Hand-over note after the visit to a maker of wafer-handling tools.

They need a wafer transfer robot for clean-room air. It hangs through the tool's deck and carries one 200 mm wafer at a time between cassettes, aligner and stations. It lifts, turns, and reaches out in a straight line. They want 300 a year. This is a premium product: cleanliness and repeatability come before cost.

**What it must do**
- Bring the wafer's centre at least 380 mm from the turning axis.
- With a wafer aboard, turn inside a circle of 200 mm radius.
- Lift at least 160 mm and turn at least 300 degrees.
- Take wafers as low as 115 mm above the deck's top face.
- Carry 0.4 kg at full reach.
- Go from reaching for a wafer to setting it down in 6 s, and repeat within 0.05 mm.
- Weigh no more than 18 kg, because two people lift it in.

**What it fits**
- Deck hole 215.9 mm; three 1/4-20 bolts on a 228.6 mm circle; 419.1 mm free below the deck's top face, plugs included.
- Cassette slots at 6.35 mm pitch, wafers 0.725 mm thick. Whatever goes between wafers may be 3 mm thick at most.
- They also have blades of their own, held by four 4-40 screws on a 35.3 mm circle.
- Their controller stands apart: 48 V for motors, 24 V and 5 V, through D-sub cables of 15, 25 and 9 pins.
- House vacuum, 60 to 80 kPa below atmosphere, in 3.2 x 2 mm hose. An exhaust line with a G1/4 fitting draws 150 litres a minute.

**What worries them**
- Particles: they will count them at wafer height.
- Static: the wafer must drain to earth through less than 1e9 ohm.
- Power cuts: the wafer must stay held and the lift must not drop.

The room is at 15 to 35 °C. The robot gets wiped with alcohol and is serviced once a year.

**Design reasoning**

**A long reach inside a small circle**

The wafer's centre has to go out 380 mm, yet everything must turn inside 200 mm. A telescopic slide is the obvious straight-line device. With the wafer drawn back over the axis, a single rail needs 380 mm of stroke plus its carriage. The circle is 400 mm across, so 20 mm remains for the carriage. I would need two stages, with open guides close to the wafer.

Two equal links fold better. If the elbow turns back through twice the shoulder's angle, the wrist runs straight out by 2 L sin(a). The wrist must stay clear of a seated wafer, so I put the blade's pad 140.8 mm from it: 100 for the wafer, 27.75 for the link's end, and 13 to spare. At 80 degrees of swing, 380 mm then needs L of at least 122 mm. The turning circle allows 172 mm. I take 146 mm, which brings the wafer's centre to 2 x 146 x sin 80° + 140.8 = 428 mm. The elbow's rim sweeps 146 + 27.75 = 174 mm.

A motor in each joint would put weight and moving cables in the arm. Belts do the coupling instead. A 62-tooth pulley fixed to the column drives 31 teeth at the elbow, and 24 teeth fixed to the inner link drive 48 at the wrist. One motor extends the arm and the blade keeps its heading. The reach gear peaks at 23 N m, and the shoulder pulley's pitch radius is 29.6 mm, so the inner belt sees 23 / 0.0296 = 777 N. A 10 mm AT3 belt bears 600 N and fails that. A 16 mm belt bears 1,000 N. The wrist's belt stays at 10 mm: with the blade stalled by the turning drive's 34 N m it sees 34 / 0.428 x 0.1408 / 0.0229 = 488 N. Both run in zero-gap grooves, and idlers on eccentric axles set their tension.

The shoulder turns in two ball bearings 73.5 mm apart. The elbow and the wrist have matched angular contact pairs, because any play there is multiplied at the pad.

**The blade and its grip**

The blade is aluminium, 2.5 mm thick at the pad and 2.3 behind it. Only the pad's 2.5 mm rim touches the wafer. The hollow inside is about 405 mm², so 60 kPa presses the wafer down with 24 N, on top of its own weight. Thickness costs stiffness: 104 mm of blade, 25.4 wide and 2.3 thick, sags about 0.8 mm under 0.4 kg, but only 0.1 mm under a 53 g wafer. A slot leaves 6.35 - 0.725 - 2.5 = 3.1 mm of free height; what the links and bearings add to the sag has to be worked out.

Vacuum passes shoulder, elbow and wrist through seals on their axes, so no hose bends as the links swing. The valve is open at rest and vents the pad only while driven. A dead cable therefore leaves the wafer gripped.

**A column that pumps air**

The column rises through the deck, and when it sinks it pushes air out of the can. An 80 mm column at 375 mm/s displaces 5,027 mm² x 375 = 113 litres a minute, below the 150 that the exhaust draws, so air keeps flowing inwards. A 95 mm column would displace 160 and blow dust at the wafers. The 80 mm tube has a 72 mm bore, which takes the 40 mm square reach motor, 53 mm across its bevelled corners. A ring on the flange closes the gap round the column to 0.5 mm. Ducts through the shoulder and elbow join both belt rooms to the same exhaust.

With the motor in the column, its harness must twist as the column turns. It passes through the 19 mm bore of a hollow 50:1 strain wave reducer and twists along the axis as loose fine wires, one thin screened pair and the vacuum hose.

**Lifting without dropping**

About 7 kg moves up and down. On a toothed belt over a 20 mm pulley, holding it takes 69 N x 10 mm = 0.7 N m, and a broken belt drops everything. A ball screw of 10 mm lead needs 69 x 10 / 2π = 0.11 N m, so a small 0.5 N m spring brake on the screw itself holds it more than four times over once its current is off. If the motor's belt breaks under power, the controller must notice the lost load and cut that current. The screw is 323 mm long and the frame has 348 mm between its end plates. A motor in line, another 82 mm, doesn't fit. It stands beside the screw and drives it by a 30:40 belt.

Bottom plate, spine and flange are dowelled into a C, which two rolled 2 mm half covers close. Two rails on the spine guide the carriage.

**Ending nearly a full turn**

I estimate that a full-speed hit carries 2.75 J. A soft stop of 180 N m per radian ends it after 10 degrees, but with the motor driving on it takes 26. Fixed soft stops at both ends would use 52 of the 60 degrees left by a 300 degree range, and a 9 mm lug needs another 13. So the stop is a loose ring on the column's foot. Its lug meets a post and stands still while the column turns on and squeezes one of two long urethane arcs. That leaves room for 335 degrees.

**Making 300 a year**

Moulds and dies for the links and frame would serve few parts, and the bores would still need machining. I mill plate, turn bar and laser sheet. This asks for corners with a cutter's radius, pockets open to one side, and seats that must agree bored in one set-up, such as the shoulder and elbow seats of the inner link. Structural pieces are 6061-T6; most of those on the outside are anodised black, but bare where static must pass. Shafts, spindles and eccentrics are 303 stainless, special pulleys are cut from toothed stock, and bumpers are lasered from urethane sheet. Motors, reducers, ball screw, rails, brake, bearings, belts, valve, switch and sensors are bought.

**Order of assembly**

1. Bolt the spine to the bottom plate; add board, panel, manifold and mast.
2. Fit the screw unit and lift motor, slide on the carriage, then fit bracket and brake.
3. Add the column's foot with its stop ring, the post and the tube; lower in the reach drive, built on the bench.
4. Fit flange and gap ring.
5. Mount the inner link, built with its hub; set its belt and close its lid. Then do the same with the outer link.
6. Mount and level the blade; fit the covers last.

**Check against the brief**

- Reach 380 mm: met, 428.
- Turning circle 200 mm: met, 174, with the wafer drawn back over the axis.
- Lift 160 mm: met, 178. Turn 300 degrees: met, 335.
- Lowest wafer 115 mm above the deck: met; the pad's top sinks to 100.5, so it passes 14.5 below that wafer before it lifts.
- Thickness between wafers 3 mm: met, 2.5.
- Payload 0.4 kg: met on the lift, rated 228 N against 7.4 x 9.81 = 73 N, with the sag above. How fast it may be moved before it slips on the pad is to be tested.
- Mass 18 kg: met, 15.9.
- Deck hole: met, 206 mm over the cover keys. Depth: the can takes 376 mm and leaves 43 below it for plugs and the exhaust fitting; the customer's are to be tried.
- Bolt circles, hose, G1/4 and D-sub fittings: met. How the customer's own blades seal over the wrist's vacuum port is to be tried.
- Transfer in 6 s: my planned moves, with a turn of 100 degrees, add up to 4.6 s; the longest turn and the vacuum's build-up must still be added; to be tested.
- Repeatability 0.05 mm: not shown. From 15 to 35 °C the reach grows by 428 x 0.0000236 x 20 = 0.2 mm, so the controller must correct for temperature; to be tested.
- Particle count, static resistance, wiping with alcohol, 15 to 35 °C and a year between services: to be tested.
- Power cut: met for the lift, by the brake above. The grip needs house vacuum: the buyer must say if that outlasts the cut; if not, a check valve and tank must be added. Turn and reach have no brakes and coast, at worst into their stops; at full speed and reach such a hit slows the pad by about 31 N m / 0.2 kg m² x 0.428 m = 66 m/s². Then 0.4 kg pulls with 26 N and slips, so the turn needs a brake that stops it more gently, short of the stop; whether the pad holds a wafer, at 3.5 N, is to be tested.
- Premium cost: not costed.

Two crash cases are tight. A blade stalled at full reach by the turning drive's peak puts an estimated 1,140 N in the inner belt for a moment, above its working 1,000 but far below its breaking load of about 4,000. A turn into the stop with the motor driving on loads the reducer to an estimated 68 of its 70 N m. Heavier parts would cost height and mass, so both stay open until the buyer confirms that the controller limits the turn to 29 N m and the reach to 23, and slows down near the stops.

design.py (build123d, millimetres) builds the pieces and their assembly, and ends with product, the parts list, where each made piece names the folder of its shop programs. Its other words: bodies: what moves as one, the first standing still; joins: how the copies of a body hold; joints: a tree, each at 0 in the pose drawn; after: joints that move first; stops: copies that meet at the end of a range; couples: gears, screws, belts and cables; cables: drawn only; order: each copy with the way it comes from, and how far; show: about six seconds of the product at work; stands: false if it is held, hung or bolted down; mounted: what a wall, door or bench holds; along: threaded on before the wire is fixed; yearly: how many are made in a year; spec: the ratings, loads, sizes and flows of such a product; drives: what moves each axis; tools: tool points with their payload; unit: two parts of one bought reducer or screw; harnesses: wires and cables with their ends, holds and runs, cut to length. Part 1 of 5:

FILE: design.py
"""Atmospheric wafer transfer robot: top mount, one belt-linked arm, axes lift, theta and reach."""

import math
from collections import namedtuple

from build123d import *


UP, DOWN, LEFT, RIGHT, FRONT, BACK = (0, 0, 1), (0, 0, -1), (-1, 0, 0), (1, 0, 0), (0, -1, 0), (0, 1, 0)
STANDING = (Align.CENTER, Align.CENTER, Align.MIN)
HANGING = (Align.CENTER, Align.CENTER, Align.MAX)
CENTRE = [(0, 0)]
FLIP = Rot(0, 180, 0)


def polar(r, angle, about=(0, 0)):
    return about[0] + r * math.cos(math.radians(angle)), about[1] + r * math.sin(math.radians(angle))


def circle_of(d, count, start=0, about=(0, 0)):
    return [polar(d / 2, start + 360 * k / count, about) for k in range(count)]


def tangent_from(point, r):
    """Where a line from the point touches the circle of radius r about the origin, on its anticlockwise side (r < 0: on the other)."""
    return polar(abs(r), math.degrees(math.atan2(point[1], point[0]) + math.copysign(math.acos(abs(r) / math.hypot(*point)), r)))


def shifted(points, du=0, dv=0):
    return [(u + du, v + dv) for u, v in points]


def pair(x, y):
    return [(-x, y), (x, y)]


# Places of holes and screws: their z points out of the face.
def from_above(z, points):
    return [Pos(x, y, z) for x, y in points]


def from_below(z, points):
    return [Pos(x, y, z) * FLIP for x, y in points]


def from_front(y, points):
    return [Pos(x, y, z) * Rot(90, 0, 0) for x, z in points]


def from_back(y, points):
    return [Pos(x, y, z) * Rot(-90, 0, 0) for x, z in points]


def from_right(x, points):
    return [Pos(x, y, z) * Rot(0, 90, 0) for y, z in points]


def from_outside(r, z, angles):
    return [Rot(0, 0, a) * Pos(r, 0, z) * Rot(0, 90, 0) for a in angles]


# ---------------------------------------------------------------- sizes
# A name that ends in _Z or _TOP is a height above the floor with the lift down.
UNC4, UNF_QUARTER, G_QUARTER = 2.845, 6.35, 13.157  # 4-40 UNC, 1/4-28 UNF and G1/4
PITCH = {2: 0.4, 2.5: 0.45, UNC4: 0.635, 3: 0.5, 4: 0.7, 5: 0.8, 6: 1, UNF_QUARTER: 0.907, G_QUARTER: 1.337}
CLEAR = {2: 2.4, 2.5: 2.9, UNC4: 3.2, 3: 3.4, 4: 4.5, 5: 5.5, 6: 6.6}
HEAD_ROOM = {3: 6, 4: 8, 5: 9.5, 6: 11}
FLAT_HEAD = 2.24  # head of an ISO 10642 screw, in thread diameters
WASHER_T = 0.8  # ISO 7089 M4 and ISO 7093 M3.5
EDGE = 0.3  # broken edge and lead-in of turned pieces
FIT = 0.04  # play of a pilot, off the shaft
CLOSE_FIT = 0.005  # play of a ground journal in a ring that slides on, and of the pilots that centre the reach gear
BOND = 0.02  # play of a ring that retaining compound holds in its seat
GRIP = 0.01  # interference of a bearing or a dowel in its seat
DOWEL_PLAY = 0.02  # in the piece that lifts off its dowels
JOURNAL = 0.005  # a ground journal over its bearing's bore: k5
RELIEF_W, RELIEF_H = 1.3, 0.25  # groove at its shoulder, for the wheel
DRILL_POINT = 0.3  # length of a 118 degree point, in drill diameters

# Can
CAN_D, CAN_TOP = 203.2, 376
COVER_T, COVER_GAP, SEAM_GAP, SEAM_ANGLE = 2, 0.3, 0.8, -45
COVER_EDGE = 0.2  # the brush breaks the cut edges
CORE_D = CAN_D - 2 * COVER_T
COVER_SCREW_STEP = 30
COVER_SCREW_ANGLES = list(range(0, 360, COVER_SCREW_STEP))
BASE_T = SPIGOT_H = 14
COVER_ROWS_Z = (BASE_T / 2, CAN_TOP - SPIGOT_H / 2)
KEY_ANGLES, KEY_W, KEY_H, KEY_L, KEY_PROUD = (-75, 105), 6, 4.5, 18, 1.4  # each cover has a key
KEY_SCREW_R = CAN_D / 2 + KEY_PROUD - KEY_L / 2
COVER_HOLE_ANGLES = list(range(COVER_SCREW_STEP // 2, 180, COVER_SCREW_STEP))  # from a seam
NOTCH_ANGLE, NOTCH_W, NOTCH_TOP = KEY_ANGLES[1] - SEAM_ANGLE, KEY_W + 0.4, KEY_H + 0.2

# Flange: three 1/4-20 bolts on a 228.6 circle, over a 215.9 deck hole
FLANGE_D, FLANGE_T, BEVEL_W, BEVEL_H, FLANGE_EDGE = 254, 12.7, 10, 2.2, 0.5
FLANGE_Z, FLANGE_TOP = CAN_TOP - SPIGOT_H, CAN_TOP + FLANGE_T
FLANGE_BORE, FLANGE_POCKET_D, FLANGE_PAD_Y = 84, 178, 62
DECK_BOLT_CIRCLE, DECK_BOLT_HOLE = 228.6, 7.1
DECK_BOLTS = circle_of(DECK_BOLT_CIRCLE, 3, 30)
JACKSCREWS, JACKSCREW_L = circle_of(DECK_BOLT_CIRCLE, 3, 25), 9.5  # drawn backed off; screwed down on the tool's deck they level the robot
GAP_RING_D, GAP_RING_T, COLUMN_GAP = 185, 3, 0.5
GAP_RING_SCREWS = circle_of(112, 6)

# Spine and rails
SPINE_W, SPINE_T, SPINE_Y, SPINE_LAND = 96, 16, 68, 1.5
LAND_Y, SPINE_MID = SPINE_Y - SPINE_LAND, SPINE_Y + SPINE_T / 2
SPINE_SCREWS = [(x, SPINE_MID) for x in (-36, -12, 12, 36)]
SPINE_SCREW_SINK, SPINE_DOWEL, SPINE_DOWEL_IN, SPINE_DOWELS = 7, 5, 8, pair(24, SPINE_MID)
RAIL_X, RAIL_W, RAIL_H, RAIL_L, RAIL_PITCH, RAIL_SINK, RAIL_MID_Z = 30, 15, 10, 310, 40, 4.5, 202
LAND_W = 2 * RAIL_X - RAIL_W
RAIL_SCREWS = [p for k in range(8) for p in pair(RAIL_X, RAIL_MID_Z + (k - 3.5) * RAIL_PITCH)]
BLOCK_H, BLOCK_W, BLOCK_L, BLOCK_ALONG, BLOCK_ACROSS = 16, 32, 42.1, 20, 25
BLOCKS = pair(RAIL_X, 72) + pair(RAIL_X, 152)
BLOCK_HOLES = pair(BLOCK_ACROSS / 2, -BLOCK_ALONG / 2) + pair(BLOCK_ACROSS / 2, BLOCK_ALONG / 2)
BLOCK_SCREWS = [(x + u, z + v) for x, z in BLOCKS for u, v in BLOCK_HOLES]

# Carriage
LIFT_STROKE, LIFT_OVERRUN = 178, 1  # the controller's travel, and the way past it to each buffer
PLATE_W, PLATE_T, PLATE_Z, PLATE_TOP = 96, 8, 52, 172
PLATE_BACK = SPINE_Y - BLOCK_H
PLATE_FRONT = PLATE_BACK - PLATE_T
BLOCK_SCREW_SINK, DECK_SCREW_SINK = 1.5, 5.2
LIFT_STOP, BUFFER_D, BUFFER_H, BUFFER_STUD, STOP_THREAD_L, STOP_SCREW_SINK = [(0, 50)], 15, 8, 6, 7.5, 7
LIFT_RANGE = (-LIFT_OVERRUN, LIFT_STROKE + LIFT_OVERRUN)
LOWER_STOP_TOP, UPPER_STOP_Z = PLATE_Z + LIFT_RANGE[0] - BUFFER_H, PLATE_TOP + LIFT_RANGE[1] + BUFFER_H
DECK_Z, DECK_TOP, DECK_W, DECK_TAB_X, DECK_FRONT = 88, 116, 90, 15, -63
DECK_RIGHT_Y, DECK_LEFT_Y = -20, -30  # its corners clear the lift motor, and reach over the theta motor's plate
DECK_SCREWS = pair(28, DECK_Z + 7) + pair(28, DECK_TOP - 7)
DECK_DOWEL, DECK_DOWEL_IN, DECK_DOWELS = 4, 6, pair(18, (DECK_Z + DECK_TOP) / 2)
BLOCK_DOWELS = [(x - (BLOCK_W + DECK_DOWEL) / 2, z) for x, z in BLOCKS[1::2]]  # the datum sides of the right rail's blocks lie against these

# Slotted optical home sensors
SENSOR_HOLES, SENSOR_EAR_T = 19, 2.5
LIFT_SENSOR_Z, LIFT_FLAG_Z, LIFT_FLAG_H, LIFT_FLAG_FOOT, LIFT_FLAG_VANE, FLAG_T = 104, 100, 20, 13.5, 9.5, 1
LIFT_FLAG_SCREWS = [(9.5, LIFT_FLAG_Z + 4), (9.5, LIFT_FLAG_Z + LIFT_FLAG_H - 4)]

# Servo motors, belts and stock pulleys
MOTOR_SQ, MOTOR_L, MOTOR_FLANGE_T, MOTOR_PILOT, MOTOR_PILOT_H, MOTOR_SHAFT_D, MOTOR_SHAFT_L = 40, 82, 5, 30, 2.5, 8, 25
MOTOR_BOLT_CIRCLE, MOTOR_NM, MOTOR_PEAK_NM, MOTOR_RPM, MOTOR_AMPS = 46, 0.32, 1.0, 3000, 2.9
REACH_MOTOR_L, REACH_MOTOR_AMPS = 68, 1.5  # 50 W, 0.16 N m and 0.48 at its peak: what the reach gear and the inner belt bear
POWER_OUTLET, ENCODER_OUTLET, OUTLET_W, OUTLET_H = 37, 16, 12, 7.2  # sockets, from the rear end
ENCODER_CABLE_D, DATA_PAIR_D = 2.5, 1.4
MOTOR_SCREWS = circle_of(MOTOR_BOLT_CIRCLE, 4, 45)
# land and back: from the pitch line; high, tip and root: a tooth; groove: its depth in a pulley; stretch: in a link, at the fitting tension
BeltForm = namedtuple("BeltForm", "pitch land back high tip root groove stretch")
T2_5, AT3 = BeltForm(2.5, 0.27, 0.33, 0.7, 1, 1.5, 0.9, 1.001), BeltForm(3, 0.2, 0.6, 1.1, 1.5, 2.53, 1.1, 1.0005)
DRIVE_BELT_W, INNER_BELT_W, OUTER_BELT_W = 10, 16, 10
STOCK_HUB_D, STOCK_HUB_L, STOCK_FACE, STOCK_BELT_MID, STOCK_DROP = 18, 6, 11, 12.5, 26

# Lift drive
SCREW_AT, SCREW_D, SCREW_LEAD, SCREW_Z, SCREW_TOP = (68, 18), 12, 10, 76, 316
SUPPORT_L, SUPPORT_BORE, SUPPORT_PILOT, SUPPORT_FLANGE_T = 31, 10, 34, 10
LOCK_NUT_SQ, LOCK_NUT_D, LOCK_NUT_H, LOCK_SCREW_L = 16, 20, 8, 5
LOCK_NUT_Z, LOCK_SCREW = SCREW_Z - SUPPORT_L - LOCK_NUT_H, from_outside(LOCK_NUT_D / 2, 3, [45])[0]
SUPPORT_SCREWS = circle_of(42, 4, 45)
SCREW_PLATE_Z, SCREW_PLATE_T = SCREW_Z - 19, 8
SCREW_PILLARS, PILLAR_D = [(-31, 0), (4, 32), (18, -30)], 10  # from the screw's axis
LIFT_PULLEY_Z, LIFT_KEY_Z = 17, 30
LIFT_MOTOR_TEETH, LIFT_SCREW_TEETH, LIFT_BELT_TEETH = 30, 40, 92
LIFT_BELT_ANGLE, LIFT_MOTOR_TURN = 255, -120
MOTOR_PLATE_T, SLOT_TRAVEL = 6, 3
LIFT_MOTOR_Z = LIFT_PULLEY_Z + STOCK_DROP
MOTOR_PILLARS = pair(30, 0)
NUT_D, NUT_L, NUT_FLANGE_T, NUT_BLOCK_Z, NUT_BLOCK_W, NUT_BLOCK_OUT = 24, 40, 10, 94, 31, 21
NUT_FOOT_W, NUT_FOOT_T, NUT_FOOT_HOLES = 48, 13, 40
NUT_FLOAT = 0.6  # the nut finds the screw's line in its block before its flange is drawn tight
NUT_SCREWS = [polar(16, a) for a in (-45, 0, 45, 135, 180, 225)]
NUT_BLOCK_SCREWS = shifted(pair(NUT_FOOT_HOLES / 2, NUT_BLOCK_Z + 4) + pair(NUT_FOOT_HOLES / 2, DECK_TOP - 4), SCREW_AT[1])
NUT_DOWELS = shifted(pair(NUT_FOOT_HOLES / 2, (NUT_BLOCK_Z + DECK_TOP) / 2), SCREW_AT[1])
NUT_DOWEL, NUT_DOWEL_L, NUT_DOWEL_IN = 4, 28, 7  # they carry the thrust, 29 MPa on their seats at the 1.6 kN of a run into a buffer, and stand out to be drawn
BRACKET_Z, BRACKET_TOP, BRACKET_FOOT = 308, 328, 5
BRACKET_GAP = 2  # to the edge of the carriage plate, which passes it
BRACKET_SCREWS = [(SPINE_Y + 6, BRACKET_Z + 5), (SPINE_Y + 6, BRACKET_TOP - 5)]
BRAKE_D, BRAKE_L, BRAKE_FLANGE_T, BRAKE_KEY_Z = 46, 27, 2, BRACKET_TOP + 6
BRAKE_SCREWS = circle_of(40, 3)
SHAFT_KEY_W, PULLEY_KEY_L, BRAKE_KEY_L = 2, 10, 8  # DIN 6885, sunk 1.2
PULLEY_KEY, BRAKE_KEY = Pos(0, 2.8, LIFT_KEY_Z), Pos(0, 1.8, BRAKE_KEY_Z)

# Theta drive
THETA_RANGE, THETA_OVERRUN, THETA_RATIO = 335, 1, 50
THETA_BODY_D, THETA_FLANGE_D, THETA_FLANGE_T, THETA_BORE, THETA_INPUT_D = 64, 84, 7, 19, 32
THETA_OUTPUT_Z, THETA_INPUT_Z, THETA_PILOT_D, THETA_PILOT_H = DECK_TOP + 20, DECK_TOP - 35.5, 29, 0.8
THETA_FLANGE_SCREWS, THETA_OUTPUT_SCREWS, THETA_INPUT_SCREWS = circle_of(74, 12, 15), circle_of(40, 12, 15), circle_of(25.5, 6)
THETA_MOTOR_TEETH, THETA_INPUT_TEETH, THETA_BELT_TEETH = 40, 48, 98
THETA_BELT_Z = DECK_Z - STOCK_DROP + STOCK_BELT_MID
THETA_PULLEY_Z = THETA_BELT_Z - 6
THETA_PLATE_SCREWS = [(-39, -28), (-39, 28)]
THETA_FLAG_Z, THETA_FLAG_R = 140, 42
THETA_FLAG_SCREWS = circle_of(56, 3)
STOP_RING_D, STOP_SLEEVE_D, STOP_POCKET_D, STOP_RING_PLAY, LUG_W = 82, 66, 78, 0.2, 9
STOP_RING_Z, STOP_LUG_Z, STOP_BODY_Z, STOP_FLOOR_Z, FOOT_LUG_Z = THETA_FLAG_Z + FLAG_T, 154, 163, 165.5, 166
THETA_BUMPER_R, THETA_BUMPER_W, THETA_BUMPER_H, THETA_BUMPER_ENDS = 35, 7, 12, (13, 84.5)  # degrees from the foot's lug; squeezed 0.3 between it and the pocket's end
POST_Y, POST_W, POST_T, POST_TOP, TENON_W, TENON_H = -47.5, 26, 14, 162, 6, 4
TENON_PLAY = 0.2  # off the tenon: less than the post's screws have in their holes, so the tenon bears first
FINGER_H, FINGER_R, FINGER_FILLET, FINGER_ANGLE = 7.5, 36, 3.2, 180 - THETA_RANGE / 2 - THETA_OVERRUN
POST_SCREWS = pair(8, POST_Y - POST_T / 2)
THETA_SENSOR_SCREWS = [(0, THETA_FLAG_Z + FLAG_T / 2 + s * SENSOR_HOLES / 2) for s in (-1, 1)]

# Column
COLUMN_D, COLUMN_WALL, COLUMN_SEAT, COLUMN_SPIGOT_H = 80, 4, 72.5, 12
TUBE_Z, TUBE_TOP, HEAD_TOP = 184, 407.5, 409.5
COLUMN_SCREW_ANGLES = list(range(30, 360, 60))
COLUMN_ROWS_Z = (TUBE_Z + COLUMN_SPIGOT_H / 2, TUBE_TOP - COLUMN_SPIGOT_H / 2)
FOOT_BOSS_D, FOOT_D, FOOT_CUP_D, FOOT_FLOOR_Z, FOOT_COLLAR_Z = 50, 62, 48, THETA_OUTPUT_Z + 12, TUBE_Z - 2.5
LINER_D, LINER_BORE, LINER_Z, LINER_BARB, LINER_BARB_L = 17, 14, 67, 0.3, 2.5
LINER_FLARE, LINER_FLARE_L = 0.6, 4  # of both mouths

# Reach drive, inside the column
REACH_RANGE, REACH_RATIO = (-60, 80), 80
HEAD_Z, HEAD_BOSS_D, HEAD_SHOULDER_D, HEAD_NECK_D = 388, 44, 52, 38
HEAD_SPIGOT_Z = TUBE_TOP - COLUMN_SPIGOT_H
SHOULDER_BEARING, GEAR_BEARING = (20, 32, 7, 23.8), (25, 37, 7, 28.8)  # bore, outside, width, inner ring
ELBOW_BEARING, WRIST_BEARING, SCREW_BEARING = (12, 21, 5, 14.9), (17, 26, 5, 19.9), (8, 22, 7, 12.5)
WAVE_D, WAVE_BORE, WAVE_T, WAVE_H, SHIM_BORE, SHIM_T = 36.6, 31.4, 0.4, 1.6, 26, 0.5  # the wave washer is 3 high when free, and presses with 50 N
SHAFT_Z, GEAR_BEARING_Z, SHAFT_COLLAR_D, FLAG_SEAT_D, SEAL_TRACK_D, SHAFT_BORE, SHAFT_PORT_D = 356, 359.5, 28, 23.5, 22, 4, 2
WAVE_Z = GEAR_BEARING_Z + GEAR_BEARING[2]
SEAL_SEAT_D, SEAL_SEAT_H = 6.5, 0.75  # for an O-ring 4.5 x 1 in a face
SEAL_LEAD_W, SEAL_LEAD_L = 0.35, 0.9  # lead-in that an O-ring slides over
GALLERY_Z, GALLERY_SEALS_Z, GALLERY_PORT_R, GALLERY_ANGLE = 402, (397.5, 406.5), 31, 180
GALLERY_LAND_D, GALLERY_GROOVE_D = SEAL_TRACK_D + 0.1, SEAL_TRACK_D + 2.65  # turning seals of 1.5, squeezed 12%
DUCT_D, DUCT_CROSS_D, DUCT_IN_R, DUCT_OUT_R, DUCT_ANGLES = 4, 4.5, 22.5, 31, list(range(42, 360, 60))  # the links' air goes down the column to the exhaust
DUCT_INLETS, DUCT_OUTLETS = [[polar(r, a) for a in DUCT_ANGLES] for r in (DUCT_IN_R, DUCT_OUT_R)]
REACH_STOP_R, STOP_PIN_D, STOP_PIN_L, STOP_GROOVE_W, STOP_GROOVE_H, BUMPER_H, BUMPER_ANGLE = 31.5, 6, 16, 7, 7.5, 8, 40
STOP_OVERRUN = 1 + math.degrees(math.asin(STOP_PIN_D / 2 / REACH_STOP_R))  # a bumper meets the pin one degree past the controller's limit
BUMPER_FACES = (-REACH_RANGE[1] - STOP_OVERRUN, -REACH_RANGE[0] + STOP_OVERRUN)
SPLINE_D, SPLINE_T, SPLINE_TOP, CUP_ROOM_D = 50, 6, SHAFT_Z - 18.5, 38
SPLINE_SEAL_SEAT_D = CUP_ROOM_D + 2  # for an O-ring 38 x 1 on each face of the circular spline
FLEX_BOSS_D, FLEX_BORE, FLEX_BOSS_T, FLEX_THREAD = 23, 11, 3, 4  # the boss of a size 14 cup takes six M4 of class 12.9, drawn to 4.5 N m on a degreased face
CLAMP_RING_D, CLAMP_RING_T, CLAMP_RING_HOLE = 24, 2, 4.3  # holes to ISO 273, fine
SPLINE_SCREWS, FLEX_SCREWS = circle_of(44, 6), circle_of(17, 6)
GENERATOR_HUB_D, GENERATOR_HUB_L = 14.6, 4
GENERATOR_SCREW = from_outside(GENERATOR_HUB_D / 2, -GENERATOR_HUB_L / 2, [0])
HOUSING_D, HOUSING_FLANGE_D, HOUSING_FLANGE_T, HOUSING_FLAT_R, SPLINE_PILOT, HOSE_HOLE_D, SENSOR_WINDOW_H = 54, 70, 4, 26.5, 2.5, 5, 6
HOUSING_SCREWS = [polar(31, a) for a in (60, 120, 240, 300)]
REACH_MOTOR_Z, ADAPTER_SINK, ADAPTER_BORE, PILOT_RING_D, PILOT_RING_T = SPLINE_TOP - MOTOR_SHAFT_L, 11, 34.5, 36, 2.5
PILOT_RING_H, PILOT_SEAL_UP, GREASE_SEAL_GAP, GREASE_GROOVE_W = 14.5, 7, 1.15, 2  # the room above the ring is packed with grease; gap and groove for O-rings of 1.5
REACH_FLAG_Z, REACH_FLAG_R, REACH_FLAG_H, REACH_FLAG_HUB = 378, 21.5, 7, 30
REACH_SENSOR_SCREWS = [(0, REACH_FLAG_Z + FLAG_T / 2 + s * SENSOR_HOLES / 2) for s in (-1, 1)]
SENSOR_FLAT_R, SENSOR_FLAT_L = 26, 26
SENSOR_FACE = Plane((SENSOR_FLAT_R, 0, REACH_FLAG_Z + FLAG_T / 2 - SPLINE_TOP + SPLINE_PILOT), x_dir=UP, z_dir=RIGHT)

# Inner link: x runs from the shoulder to the elbow
LINK_L, ARM_ANGLE = 146, -83.6
SHOULDER_D, ELBOW_D, LINK_EDGE = 82, 55.5, 0.5
SKIRT_Z, INNER_Z, INNER_TOP, INNER_LID_T, ELBOW_CAP_T = 410.5, 417, 448, 2, 3
INNER_LID_Z = INNER_TOP - INNER_LID_T
STEP_RUN_OUT = 3  # the broken edge round the lid ends this far from the rim at the elbow
INNER_FLOOR_Z, SHOULDER_ROOM_D, ELBOW_ROOM_D, INNER_HOSE_WAY, INNER_HOSE_WAY_Z = 422, 63, 45, 46, 418.4
CAP_SCREWS, SPINDLE_SCREWS = circle_of(42, 6, 30), circle_of(17, 2, 90)
INNER_LID_SCREWS = [(x, s * y) for x, y in ((30, 34), (118, 26.6)) for s in (-1, 1)]
SHOULDER_LID_SCREW = [(-22, 0)]
SHOULDER_TEETH, ELBOW_TEETH, INNER_BELT_TEETH, INNER_IDLER_X = 62, 31, 146, 73
INNER_PULLEY_Z, INNER_PULLEY_TOP = 423, 440
SHOULDER_BEARING_Z = INNER_PULLEY_TOP - SHOULDER_BEARING[2]
SHOULDER_PULLEY_SCREWS = circle_of(46, 6)
SHOULDER_PLATE_D, SHOULDER_BOSS_D, SHOULDER_PLATE_Z, SHOULDER_PLATE_FLAT, SHOULDER_PORT_Z = 77, 23.5, 441, 16, 443.5
SHOULDER_RIM_SCREWS = [polar(34.75, a) for a in range(80, 281, 50)]
SHAFT_SCREWS, SHAFT_DOWELS, SHAFT_DOWEL, SHAFT_DOWEL_IN = circle_of(14, 4, 45), circle_of(14, 2, 90), 3, 6.5
SPINDLE_FOOT_D, SPINDLE_RIM_D, SPINDLE_RIM_ROOM, SPINDLE_RIM_T, ELBOW_PORT_Z = 26, 36, 36.5, 1.5, 420.5
NIPPLE_WAY = 17  # a slot in each link's floor: the spindle comes in from below with its nipple pressed in
HUB_NECK_D, HUB_FLANGE_D, RING_SHOULDER_D = 26, ELBOW_ROOM_D - 1, 14.5
HUB_BRIM_D, HUB_BRIM_Z = 50, INNER_TOP + 0.5  # the brim reaches over lid and rim, and makes the gap a labyrinth
HUB_FLANGE_Z, HUB_TOP, HUB_LIP = 440.5, 455.5, 1.25  # the lip rests on the upper bearing
HUB_SCREWS, HUB_DUCTS = [circle_of(36, 6, start) for start in (30, 0)]  # the ducts join the two belt rooms
Idler = namedtuple("Idler", "d bore sleeve length throw room flats")  # room: in its link; throw and flats: of its eccentric
INNER_IDLER = Idler(20, 12, 14, INNER_BELT_W + 3, 1.25, 25, 13)
OUTER_IDLER = INNER_IDLER._replace(length=OUTER_BELT_W + 3, throw=0.75, room=24)
ECCENTRIC_HEAD, IDLER_POST_D, IDLER_POST_H = 2.2, 7, 7

# Outer link: x runs from the elbow to the wrist
OUTER_Z, OUTER_LID_Z, OUTER_LID_T = 451, 471, 1.5
OUTER_TOP = OUTER_LID_Z + OUTER_LID_T
HUB_KEY, HUB_KEY_L, HUB_KEYWAY = Rot(0, 0, -90) * Pos(0, HUB_NECK_D / 2 - 1.2, (HUB_FLANGE_Z + OUTER_Z) / 2), 8, 1
OUTER_FLOOR_Z, OUTER_HOSE_WAY, HOSE_WAY_Z = 454.8, 50, 452
OUTER_ROOM_D = 48.5  # its wall is closer to the belt's back than a tooth is high, so the belt can't jump on the wrist pulley
OUTER_LID_SCREWS = [(x, s * 24) for x in (8, 112) for s in (-1, 1)]
FIXED_TEETH, WRIST_TEETH, OUTER_BELT_TEETH, OUTER_IDLER_X = 24, 48, 135, 32
OUTER_PULLEY_Z, OUTER_PULLEY_TOP, ELBOW_SEAT_Z, FIXED_SEAT_Z, WRIST_SEAT_Z = 456, 466.6, 454, 464.4, 468.8
SPINDLE_FLAT, SPINDLE_FLAT_L, FIXED_RECESS_D = 5.2, FIXED_SEAT_Z - ELBOW_SEAT_Z, 16.5
ELBOW_BEARINGS_Z, WRIST_BEARINGS_Z = (INNER_PULLEY_Z, ELBOW_SEAT_Z - ELBOW_BEARING[2]), (WRIST_SEAT_Z - 2 * WRIST_BEARING[2], WRIST_SEAT_Z - WRIST_BEARING[2])
WRIST_CAP_D, WRIST_CAP_T, WRIST_HUB_D, WRIST_SHOULDER_D, WRIST_FOOT_TOP, WRIST_PORT_Z = 50, 2, 43, 19.5, 457.4, 453.7
WRIST_CAP_SCREWS = circle_of(38, 4, 45)
WRIST_PHASE = 180 / WRIST_TEETH  # the belt's odd count turns the wrist pulley by half a tooth
PRELOAD_THREAD, PRELOAD_PITCH, PRELOAD_L, PRELOAD_HEAD, PRELOAD_GAP = 8, 0.75, 4.5, 1.8, 0.3
PRELOAD_CORE, SPINDLE_THREAD_L = PRELOAD_THREAD - PRELOAD_PITCH, PRELOAD_L + 1
PRELOAD_NECK_D, PRELOAD_NECK_L, SPANNER_HOLE_D = 7, 1.5, 1.6
SWIVEL_BORE, SWIVEL_SEAL_UP, SWIVEL_GROOVE_D, SWIVEL_PASSAGE, PRELOAD_BORE = 5, 2, 3.3, 1.8, 5.4  # an O-ring 3.2 x 1 is stretched 3% and squeezed 15%
SWIVEL_STEM_D, SWIVEL_SCREW_HOLE = SWIVEL_BORE - FIT, 2.6  # the PEEK stem runs in the bore, and centres itself under the lid before its screws are drawn tight
# A wave washer in conductive grease bridges the bearings of each arm joint: bore, outside, thickness, fitted height
SHOULDER_CONTACT, SWIVEL_CONTACT = (28, 31.6, 0.2, SHOULDER_PLATE_Z - INNER_PULLEY_TOP), (12, 15.5, 0.1, 0.7)
CONTACT_PLAY, CONTACT_STEP = 0.4, 0.5  # of the step that centres it
ELBOW_SWIVEL_Z, WRIST_SWIVEL_Z, ELBOW_SWIVEL_FLAT, WRIST_SWIVEL_D = 453, 457.5, 9, 28
ELBOW_HEAD_Z, WRIST_HEAD_Z = [z + PRELOAD_HEAD + SWIVEL_CONTACT[3] for z in (FIXED_SEAT_Z, WRIST_SEAT_Z)]  # undersides of the swivels' heads
ELBOW_SWIVEL_PORT_Z = (ELBOW_HEAD_Z + OUTER_LID_Z) / 2
BLADE_SEAL_SEAT_D, BLADE_SEAL_SEAT_H = 8, 1.45  # its O-ring 4 x 2 still seals when levelling lifts the blade by 0.3
SWIVEL_SCREWS = circle_of(13, 2, 90)
NIPPLE_D, NIPPLE_IN, TAIL_L, PASSAGE_D, PORT_D, HOSE_D = 2.5, 3.5, 6, 1.6, 2.5, 3.2
NIPPLE_COLLAR_D, NIPPLE_COLLAR_T = 3.6, 1.2  # a hollow punch presses on the collar until it seats
NIPPLE_OUT = NIPPLE_COLLAR_T + TAIL_L

# Blade: x runs from the wrist to the tip; four 4-40 screws on a 35.3 circle
BLADE_Z, BLADE_L, BLADE_W, BLADE_ROOT_D, BLADE_NECK_X = 474, 153.5, 25.4, 54, 75
BLADE_ROOT_T, BLADE_T, PAD_T, PAD_RIM, PAD_HOLLOW = 3.2, 2.3, 2.5, 2.5, 0.4  # 2.5 is the most that enters a cassette
PAD_X, WAFER_D = BLADE_L - BLADE_W / 2, 200
BLADE_STEP_X = PAD_X - WAFER_D / 2 - 4  # the thick root ends short of the wafer's edge
STRIP_W, STRIP_T, CHANNEL_W, CHANNEL_H = 19, 0.4, 5, 0.7
BLADE_BOSS_D, BLADE_BOSS_T, SEAT_RING_D, SEAT_RING_T = 46, 8, 52, 1
SEAT_RING_Z = BLADE_Z - SEAT_RING_T
BLADE_SCREWS, BLADE_SCREW_L = circle_of(35.3, 4, 45), 15.9
# At 0.5 N m the blade screws put 1.3 kN on a levelling screw: 270 MPa on the hard seat ring, 85 on the pulley under it.
# So placed, the screws bend the pad by 0.03, and a fifth more on the front pair adds less than 0.01
LEVELLING_R = 17.5
LEVELLING_SCREWS = [polar(LEVELLING_R, a) for a in (0, 110, -110)]
CHANNEL_ISLAND_D, CHANNEL_RING_D = 8.5, 14.5  # the channel parts round the front levelling screw
BLADE_TRIM = 4  # degrees each way in its slots: more than half a tooth of the wrist pulley

# Connectors, board, vacuum and the harness's way
BOARD_AT, BOARD_W, BOARD_L, BOARD_CORNER, BOARD_T, PANEL_T, STANDOFF_H = (-44, 2), 72, 92, 4, 1.6, 1.5, 6
PANEL_TOP = BASE_T + PANEL_T
BOARD_Z = PANEL_TOP + STANDOFF_H
BOARD_SCREWS = pair(31, -41) + pair(31, 41)
WINDOW_W, WINDOW_L = 60, 68
DSUB = {9: (30.8, 25, 16.9), 15: (39.2, 33.3, 25.3), 25: (53.1, 47.04, 39)}  # IEC 60807-3 shells E, A and B: flange, lock centres, shell
DSUB_ROWS = [(15, -22), (25, 0), (9, 22)]
DSUB_LOCKS = [p for pins, y in DSUB_ROWS for p in pair(DSUB[pins][1] / 2, y)]
EARTH_AT, EARTH_PAD = (22, 15), (29, 13)
MANIFOLD_AT, MANIFOLD_L, MANIFOLD_W, MANIFOLD_H, MANIFOLD_GALLERY = (-16, -74), 44, 26, 16, 7
OUTLET_X, VALVE_X, VALVE_PORTS = -12, 11, 6
SWITCH_D, SWITCH_L, SWITCH_TRIMMER, TRIMMER_HOLE_D = 12, 17, 7.5, 8
INLET_X, INLET_WELL_D = VALVE_X + VALVE_PORTS / 2, 13
MANIFOLD_SCREWS, VALVE_SCREWS = [(-11, 9.5), (17, -9.5)], [(VALVE_X, -4), (VALVE_X, 4)]
VALVE_W, BARB_L = 12, 10
VENT_FILTER_D, VENT_FILTER_L = 6, 8
EXHAUST_AT = (14, -12)
BAND_W, BAND_ANGLE, BAND_OUT, MAST_X, WING_X = 24, -20, 76, -36, 38  # the lift's flat cable band rolls between the faces of the mast and the carrier's wing
SADDLE_W, SADDLE_T, SADDLE_H, SADDLE_HOLES, BUNDLE_D = 25, 10, 11, 17, 7.6
MAST_W, MAST_T, MAST_TOP, MAST_TIES_Z, TIE_HOLE_D, TIE_HOLES_Y = 20, 10, 290, (74, 175), 4, 5
MAST_SCREWS, SADDLE_SCREWS = [(0, -5.5), (0, 5.5)], pair(SADDLE_HOLES / 2, 0)
CARRIER_T, CARRIER_Z, CARRIER_TOP, CARRIER_BACK, CARRIER_TIE_Z = 2, 66, 170, -54, 107
CARRIER_SCREWS = [((DECK_FRONT + CARRIER_BACK) / 2, DECK_Z + z) for z in (4, 11)]
HANGER_Y, HANGER_Z, HANGER_GRIP, COLUMN_BUNDLE_D, COLUMN_PLUGS_Z = -44, 36.5, 20, 5.4, 76
HANGER_X, HANGER_SADDLE_Z = (COLUMN_BUNDLE_D + SADDLE_T) / 2, HANGER_Z + SADDLE_W / 2
HANGER_SCREWS = [(0, v) for v, _ in SADDLE_SCREWS]
MOUNT_W, MOUNT_T, MOUNT_H, MOUNT_BRIDGE = 7, 2, 4.5, 7.5  # screw-down mounts for cable ties
STAY_W, STAY_T, STAY_Z, STAY_TIE_Z, STAY_TAB_Y, STAY_TAB_TOP, STAY_TOP = 10, 2, 203, 217, 2, 221, REACH_MOTOR_Z + 14.5
STAY_SCREWS, ADAPTER_FLAT_H = [(0, STAY_TOP - 3.5), (0, STAY_TOP - 10.5)], STAY_TOP + 0.5 - REACH_MOTOR_Z


def pitch_r(teeth, form=T2_5):
    return teeth * form.pitch / (2 * math.pi)


def centres(first, second, belt_teeth):
    """How far apart a taut belt holds two pulleys."""
    strand = T2_5.pitch * (belt_teeth - (first + second) / 2) / 2
    return round((strand + math.sqrt(strand ** 2 - 2 * (pitch_r(first) - pitch_r(second)) ** 2)) / 2, 2)


# Frames of the modules
LIFT_CENTRES = centres(LIFT_MOTOR_TEETH, LIFT_SCREW_TEETH, LIFT_BELT_TEETH)
THETA_CENTRES = centres(THETA_MOTOR_TEETH, THETA_INPUT_TEETH, THETA_BELT_TEETH)
SCREW = Pos(*SCREW_AT)
LIFT_BELT = SCREW * Rot(0, 0, LIFT_BELT_ANGLE)
LIFT_MOUNT = LIFT_BELT * Pos(LIFT_CENTRES, 0)
LIFT_MOTOR = LIFT_MOUNT * Pos(0, 0, LIFT_MOTOR_Z) * Rot(0, 0, LIFT_MOTOR_TURN) * FLIP
THETA_BELT = Rot(0, 0, 180)
THETA_MOTOR = THETA_BELT * Pos(THETA_CENTRES, 0, DECK_Z) * FLIP
ARM = Rot(0, 0, ARM_ANGLE)
REACH_MOTOR = ARM * Pos(0, 0, REACH_MOTOR_Z)
ELBOW = ARM * Pos(LINK_L, 0)
OUTER = ELBOW * Rot(0, 0, 180)
WRIST = OUTER * Pos(LINK_L, 0)
HAND = WRIST * Rot(0, 0, -90)
BOARD, MANIFOLD = Pos(*BOARD_AT), Pos(*MANIFOLD_AT)
SWITCH_PORT = from_outside(MANIFOLD_L / 2, MANIFOLD_GALLERY, [180])[0]
SWITCH = MANIFOLD * Pos(0, 0, BASE_T) * SWITCH_PORT
VALVE, VENT = MANIFOLD * Pos(VALVE_X, 0, BASE_T + MANIFOLD_H), from_outside(8, VALVE_W / 2, [180])[0]
BAND = Rot(0, 0, BAND_ANGLE) * Pos(0, -BAND_OUT)
MAST_FACE, WING = BAND * Pos(MAST_X, 0), BAND * Pos(WING_X, 0) * Rot(0, 0, 180)  # x points at the band
MAST = MAST_FACE * Pos(-MAST_T / 2, 0)
CARRIER_KNEE = (DECK_TAB_X, WING.position.Y - (DECK_TAB_X - WING.position.X) / math.tan(math.radians(BAND_ANGLE)))
WING_TIES = [p for z in (CARRIER_TIE_Z, COLUMN_PLUGS_Z) for p in pair(TIE_HOLES_Y, z - CARRIER_Z)]
BASE_MOUNTS = [Pos(12, -57, BASE_T), Pos(14, 42, BASE_T) * Rot(0, 0, -60)]
SPINE_MOUNTS = [p * Rot(0, 0, 90) for p in from_right(SPINE_W / 2, [(SPINE_MID, z) for z in (45, 160, 275)])] + from_front(LAND_Y, [(-8, 20), (-8, 64)])
DECK_MOUNT = Pos(-DECK_W / 2 + 11, DECK_LEFT_Y - 11, DECK_Z + 8) * Rot(0, 0, -45) * Rot(90, 0, 0)
ADAPTER_MOUNT = from_front(-HOUSING_FLAT_R, [(0, MOUNT_W / 2)])[0]
MOUNTS = BASE_MOUNTS + SPINE_MOUNTS + [DECK_MOUNT, REACH_MOTOR * ADAPTER_MOUNT]


# ---------------------------------------------------------------- belts
def tip_d(teeth, form=T2_5):
    return round(2 * (pitch_r(teeth, form) - form.land), 2)


def grooves(teeth, form, over=0):
    """Corners of a pulley's zero-gap grooves, anticlockwise, from over above its tips: their flanks are those of the belt's tooth."""
    r, flare = tip_d(teeth, form) / 2, (form.root - form.tip) / 2 / form.high
    half = [(r + out, form.root / 2 + out * flare) for out in (over + math.sqrt(r ** 2 - form.root ** 2 / 4) - r, -form.groove)]
    corners = [Vector(x, -y) for x, y in half] + [Vector(x, y) for x, y in half[::-1]]
    return [[p.rotate(Axis.Z, 360 * k / teeth) for p in corners] for k in range(teeth)]


def belt_legs(wheels):
    """The pitch line round wheels (x, y, r; r < 0 on the belt's back), anticlockwise from the first one's far side: (length, wheel, heading, is an arc)."""
    legs, heading = [], -math.pi / 2
    for a, b in zip(wheels, wheels[1:] + wheels[:1]):
        span = math.dist(a[:2], b[:2])
        lean = math.asin((a[2] - b[2]) / span)
        leave = math.atan2(b[1] - a[1], b[0] - a[0]) + lean
        legs += [(abs(a[2]) * (math.copysign(1, a[2]) * (leave - heading) % math.tau), a, heading, True), (span * math.cos(lean), a, leave, False)]
        heading = leave
    return legs + [(legs[0][0], wheels[0], heading, True)]


def belt_point(legs, s, out):
    s %= sum(leg[0] for leg in legs)
    for length, (x, y, r), heading, is_arc in legs:
        if s <= length + 1e-9:
            t, run = (heading + s / r, 0) if is_arc else (heading, s)
            return x + (r + out) * math.sin(t) + run * math.cos(t), y - (r + out) * math.cos(t) + run * math.sin(t)
        s -= length


def link_wheels(first, second, idler, idler_x, belt_teeth, form):
    """A link's pulleys, and its two idlers set in until the belt is taut."""
    low, high = 10, 30
    for _ in range(40):
        y, r = (low + high) / 2, -idler.d / 2 - form.back
        wheels = [(0, 0, pitch_r(first, form)), (idler_x, -y, r), (LINK_L, 0, pitch_r(second, form)), (idler_x, y, r)]
        low, high = (y, high) if sum(leg[0] for leg in belt_legs(wheels)) > belt_teeth * form.pitch * form.stretch else (low, y)
    return wheels


INNER_WHEELS = link_wheels(SHOULDER_TEETH, ELBOW_TEETH, INNER_IDLER, INNER_IDLER_X, INNER_BELT_TEETH, AT3)
OUTER_WHEELS = link_wheels(FIXED_TEETH, WRIST_TEETH, OUTER_IDLER, OUTER_IDLER_X, OUTER_BELT_TEETH, AT3)
INNER_IDLERS, OUTER_IDLERS = [w[:2] for w in INNER_WHEELS[1::2]], [w[:2] for w in OUTER_WHEELS[1::2]]
INNER_POSTS, OUTER_POSTS = shifted(INNER_IDLERS, INNER_IDLER.throw), shifted(OUTER_IDLERS, OUTER_IDLER.throw)


# ---------------------------------------------------------------- features
def turned_outline(z, outside, inside=None, edge=EDGE):
    """Corners (r, height above z) of a half section. outside, inside: steps (diameter, top) upward from z. Square outer corners are broken."""
    def side(steps):
        starts = [z] + [top for _, top in steps]
        return [(d / 2, h - z) for (d, top), start in zip(steps, starts) for h in (start, top)]

    corners, broken = side(outside) + side(inside or [(0, outside[-1][1])])[::-1], []
    for a, b, c in zip(corners[-1:] + corners, corners, corners[1:] + corners[:1]):
        convex = (b[0] - a[0]) * (c[1] - b[1]) > (b[1] - a[1]) * (c[0] - b[0])
        if edge and convex and b[0] and min(math.dist(a, b), math.dist(b, c)) > 3 * edge:
            broken += [tuple(q + (p - q) * edge / math.dist(n, b) for p, q in zip(n, b)) for n in (a, c)]
        else:
            broken.append(b)
    return broken


def half_section(corners):
    return Face(Wire.make_polygon([(r, 0, z) for r, z in corners]))


def turned(z, outside, inside=None, edge=EDGE):
    return half_section(turned_outline(z, outside, inside, edge))


def wrapped(circles, z=0):
    """The face that a taut band round circles (x, y, r), taken anticlockwise, encloses."""
    ring = list(zip(circles, circles[1:] + circles[:1]))
    normals = [math.degrees(math.atan2(b[1] - a[1], b[0] - a[0]) - math.acos((a[2] - b[2]) / math.dist(a[:2], b[:2]))) for a, b in ring]
    edges = []
    for (a, b), n, m in zip(ring, normals, normals[1:] + normals[:1]):
        edges += [Edge.make_line((*polar(a[2], n, a), z), (*polar(b[2], n, b), z)),
                  Edge.make_three_point_arc(*[(*polar(b[2], n + k * ((m - n) % 360) / 2, b), z) for k in range(3)])]
    return Face(Wire(edges))


def drill(places, d, depth):
    with Locations(*places):
        Cylinder(d / 2, depth, align=HANGING, mode=Mode.SUBTRACT)


def blind(places, d, depth):
    """A drilled hole that ends in the drill's point."""
    with Locations(*places):
        add(Solid.revolve(half_section([(0, 0), (d / 2, 0), (d / 2, -depth), (0, -depth - DRILL_POINT * d)]), 360, Axis.Z), mode=Mode.SUBTRACT)


def core_d(m):
    return round(20 * (m - PITCH[m])) / 20 if m < 4 else round(m - PITCH[m], 1)


def pilot_d(d):
    return round(d - 0.2, 1)


def tap(places, m, depth):
    """A blind thread, with its core hole three pitches deeper."""
    drill(places, m, depth)
    blind(places, core_d(m), depth + 3 * PITCH[m])


def ream(places, d, depth):
    """A blind reamed hole, with room for the reamer's lead and its chips."""
    drill(places, d, depth)
    blind(places, pilot_d(d), depth + 0.6)


def bore_seat(places, d, depth):
    """An H7 seat for a pilot or a bearing, with a lead-in."""
    with Locations(*places):
        add(Solid.revolve(half_section([(0, 0), (d / 2 + EDGE, 0), (d / 2, -EDGE), (d / 2, -depth), (0, -depth)]), 360, Axis.Z), mode=Mode.SUBTRACT)


def counterbore(places, m, sink, depth):
    drill(places, CLEAR[m], depth)
    drill(places, HEAD_ROOM[m], sink)


def countersink(places, m, depth):
    """For an ISO 10642 head, flush."""
    drill(places, CLEAR[m], depth)
    with Locations(*[p * Pos(0, 0, 0.1) for p in places]):
        Cone(m / 2, FLAT_HEAD * m / 2 + 0.1, 0.62 * m + 0.1, align=HANGING, mode=Mode.SUBTRACT)


def break_mouth(places, d):
    """Takes the sharp edge off a hole."""
    with Locations(*places):
        Cone(d / 2, d / 2 + EDGE, EDGE, align=HANGING, mode=Mode.SUBTRACT)


def nipple_port(places, depth):
    ream(places, NIPPLE_D, NIPPLE_IN + 0.5)
    blind(places, PASSAGE_D, depth)


def relief_d(d):
    return round(d) - 2 * RELIEF_H


def journal(d, z, top):
    """Steps of a ground journal that stands on a shoulder at z."""
    return [(relief_d(d), z + RELIEF_W), (d, top)]


def cut_teeth(teeth, z, face, form=T2_5):
    extrude([Pos(0, 0, z) * Face(Wire.make_polygon(corners)) for corners in grooves(teeth, form, EDGE)], face, dir=UP, mode=Mode.SUBTRACT)


def hexagon(across, z):
    return Face(Wire.make_polygon([(*p, z) for p in circle_of(across / math.cos(math.pi / 6), 6)]))


def dsub_outline(length, width, r):
    """A D with flanks of 10 degrees."""
    lean = width / 2 * math.tan(math.radians(10))
    face = Face(Wire.make_polygon([(-length / 2 + lean, -width / 2), (length / 2 - lean, -width / 2), (length / 2 + lean, width / 2), (-length / 2 - lean, width / 2)]))
    return face.fillet_2d(r, face.vertices())


# ---------------------------------------------------------------- frame and covers
def key_slots():
    with BuildSketch(mode=Mode.PRIVATE) as slots:
        with Locations(*[Rot(0, 0, a) * Pos(KEY_SCREW_R, 0) for a in KEY_ANGLES]):
            SlotOverall(KEY_L + KEY_W + 1, KEY_W + 0.1)
    return slots.sketch


def make_bottom_plate():
    with BuildPart() as plate:
        revolve(turned(0, [(CORE_D, BASE_T)]))
        tap(from_outside(CORE_D / 2, COVER_ROWS_Z[0], COVER_SCREW_ANGLES), 2.5, 7)
        extrude(key_slots(), KEY_H, mode=Mode.SUBTRACT)
        tap(from_below(KEY_H, [polar(KEY_SCREW_R, a) for a in KEY_ANGLES]), 2, 4.5)
        counterbore(from_below(0, SPINE_SCREWS), 6, SPINE_SCREW_SINK, BASE_T)
        ream(from_above(BASE_T, SPINE_DOWELS), SPINE_DOWEL + DOWEL_PLAY, SPINE_DOWEL_IN + 0.5)
        drill([SCREW * p for p in from_above(BASE_T, SCREW_PILLARS)] + [LIFT_MOUNT * p for p in from_above(BASE_T, MOTOR_PILLARS)] + from_above(BASE_T, [EARTH_AT]), 4, BASE_T)
        drill([BOARD * p for p in from_above(BASE_T, BOARD_SCREWS)] + [MANIFOLD * p for p in from_above(BASE_T, MANIFOLD_SCREWS)], 3, BASE_T)
        counterbore([MAST * p for p in from_below(0, MAST_SCREWS)], 4, BASE_T / 2, BASE_T)
        counterbore(from_below(0, LIFT_STOP), 4, STOP_SCREW_SINK, BASE_T)
        tap(BASE_MOUNTS, 2.5, 5)
        drill(from_above(BASE_T, [EXHAUST_AT]), G_QUARTER, BASE_T)
        drill([MANIFOLD * Pos(INLET_X, 0, BASE_T)], INLET_WELL_D, BASE_T)  # the vacuum inlet stands in this well
        drill([MANIFOLD * Pos(-MANIFOLD_L / 2 - SWITCH_TRIMMER, 0, BASE_T)], TRIMMER_HOLE_D, BASE_T)  # a screwdriver sets the vacuum switch through this
        with BuildSketch():
            with Locations(BOARD_AT):
                RectangleRounded(WINDOW_W, WINDOW_L, 5.5)
        extrude(amount=BASE_T, mode=Mode.SUBTRACT)
    return plate.part

def make_flange():
    top, r = SPIGOT_H + FLANGE_T, FLANGE_D / 2
    with BuildPart() as flange:
        revolve(half_section([(FLANGE_BORE / 2, 0), (CORE_D / 2 - FLANGE_EDGE, 0), (CORE_D / 2, FLANGE_EDGE), (CORE_D / 2, SPIGOT_H), (r, SPIGOT_H),
                              (r, top - BEVEL_H), (r - BEVEL_W, top), (FLANGE_BORE / 2, top)]))
        chamfer(flange.edges().filter_by(GeomType.CIRCLE).group_by(SortBy.RADIUS)[-1], FLANGE_EDGE)  # both edges of the rim
        with BuildSketch() as pocket:  # leaves the rim for the covers and a pad for the spine
            Circle(FLANGE_POCKET_D / 2)
            with Locations((0, FLANGE_PAD_Y)):
                Rectangle(FLANGE_D, r, align=(Align.CENTER, Align.MIN), mode=Mode.SUBTRACT)
            fillet(pocket.vertices().group_by(Axis.Y)[-1], 11)
        extrude(amount=SPIGOT_H, mode=Mode.SUBTRACT)
        tap(from_outside(CORE_D / 2, COVER_ROWS_Z[1] - FLANGE_Z, COVER_SCREW_ANGLES), 2.5, 7)
        counterbore(from_above(top, SPINE_SCREWS), 6, SPINE_SCREW_SINK, top)
        counterbore(from_above(top, LIFT_STOP), 4, STOP_SCREW_SINK, FLANGE_T)
        ream(from_below(0, SPINE_DOWELS), SPINE_DOWEL + DOWEL_PLAY, SPINE_DOWEL_IN + 0.5)
        for holes, d in ((DECK_BOLTS, DECK_BOLT_HOLE), (JACKSCREWS, UNF_QUARTER)):
            drill(from_above(top, holes), d, FLANGE_T)
            break_mouth(from_above(top, holes) + from_below(SPIGOT_H, holes), d)
        tap(from_above(top, GAP_RING_SCREWS), 3, 6)
    return flange.part


def make_gap_ring():
    with BuildPart() as ring:
        with BuildSketch():
            Circle(GAP_RING_D / 2)
            Circle(COLUMN_D / 2 + COLUMN_GAP, mode=Mode.SUBTRACT)
        extrude(amount=GAP_RING_T)
        countersink(from_above(GAP_RING_T, GAP_RING_SCREWS), 3, GAP_RING_T)
    return ring.part


def make_can_cover():
    """Half of the can, from a seam at +x round to one at -x."""
    with BuildPart() as cover:
        with BuildSketch(Plane.XY.offset(COVER_GAP)):
            Circle(CAN_D / 2)
            Circle(CORE_D / 2, mode=Mode.SUBTRACT)
            with Locations((0, SEAM_GAP / 2)):
                Rectangle(2 * CAN_D, CAN_D, align=(Align.CENTER, Align.MAX), mode=Mode.SUBTRACT)
        extrude(amount=CAN_TOP - 2 * COVER_GAP)
        with Locations(Rot(0, 0, NOTCH_ANGLE) * Pos(CAN_D / 2, 0)):
            Box(4 * COVER_T, NOTCH_W, NOTCH_TOP, align=STANDING, mode=Mode.SUBTRACT)
        chamfer(cover.faces().filter_by(GeomType.CYLINDER).edges(), COVER_EDGE)
        countersink([p for z in COVER_ROWS_Z for p in from_outside(CAN_D / 2, z, COVER_HOLE_ANGLES)], 2.5, 2 * COVER_T)
    return cover.part


def make_cover_key():
    with BuildPart() as key:
        Box(KEY_L, KEY_W, KEY_H, align=STANDING)
        fillet(key.edges().filter_by(Axis.Z), 0.8)
        countersink(from_below(0, CENTRE), 2, KEY_H)
    return key.part


def make_spine():
    height = FLANGE_Z - BASE_T
    with BuildPart() as spine:
        with BuildSketch():
            with Locations((0, SPINE_MID)):
                Rectangle(SPINE_W, SPINE_T)
            with Locations((0, SPINE_Y)):
                Rectangle(LAND_W, 2 * SPINE_LAND)  # the rails lie against this land's shoulders
        extrude(amount=height)
        tap(from_below(0, SPINE_SCREWS) + from_above(height, SPINE_SCREWS), 6, 15)
        ream(from_below(0, SPINE_DOWELS) + from_above(height, SPINE_DOWELS), SPINE_DOWEL - GRIP, SPINE_DOWEL_IN)
        tap(from_front(SPINE_Y, shifted(RAIL_SCREWS, 0, -BASE_T)), 3, 8)
        tap(from_front(LAND_Y, pair(SENSOR_HOLES / 2, LIFT_SENSOR_Z - BASE_T)), 2.5, 5)
        tap(from_right(SPINE_W / 2, shifted(BRACKET_SCREWS, 0, -BASE_T)), 4, 8.5)
        tap([Pos(0, 0, -BASE_T) * p for p in SPINE_MOUNTS], 2.5, 5)
    return spine.part


# ---------------------------------------------------------------- lift
def pillar(height):
    with BuildPart() as spacer:
        revolve(turned(0, [(PILLAR_D, height)], [(CLEAR[4], height)]))
    return spacer.part


def make_long_pillar():
    return pillar(SCREW_PLATE_Z - BASE_T)


def make_short_pillar():
    return pillar(LIFT_MOTOR_Z - MOTOR_PLATE_T - BASE_T)


def stop_pillar(height):
    """Carries a buffer in line with the carriage plate's edge."""
    with BuildPart() as stop:
        revolve(turned(0, [(BUFFER_D, height)], [(4, STOP_THREAD_L), (core_d(4), height - STOP_THREAD_L), (4, height)]))
    return stop.part


def make_lower_stop_pillar():
    return stop_pillar(LOWER_STOP_TOP - BASE_T)


def make_upper_stop_pillar():
    return stop_pillar(CAN_TOP - UPPER_STOP_Z)


def make_screw_plate():
    (left, back, front), hub = [(*p, 7) for p in SCREW_PILLARS], (0, 0, 27)
    with BuildPart() as plate:
        extrude(wrapped([left, hub, front, hub, back]), SCREW_PLATE_T, dir=UP)
        bore_seat(from_below(0, CENTRE), SUPPORT_PILOT, SCREW_PLATE_T)
        drill(from_above(SCREW_PLATE_T, SUPPORT_SCREWS), 4, SCREW_PLATE_T)
        drill(from_above(SCREW_PLATE_T, SCREW_PILLARS), CLEAR[4], SCREW_PLATE_T)
    return plate.part


def make_lift_motor_plate():
    (near, far), hub = [(*p, 7) for p in MOTOR_PILLARS], (0, 0, 27)
    with BuildPart() as plate:
        extrude(wrapped([near, hub, far, hub]), MOTOR_PLATE_T, dir=UP)
        with BuildSketch():
            with Locations(*MOTOR_PILLARS):
                SlotCenterToCenter(SLOT_TRAVEL, CLEAR[4])  # tensions the belt
        extrude(amount=MOTOR_PLATE_T, mode=Mode.SUBTRACT)
        bore_seat(from_above(MOTOR_PLATE_T, CENTRE), MOTOR_PILOT, MOTOR_PLATE_T)
        drill([Rot(0, 0, LIFT_MOTOR_TURN) * p for p in from_above(MOTOR_PLATE_T, MOTOR_SCREWS)], 4, MOTOR_PLATE_T)
    return plate.part
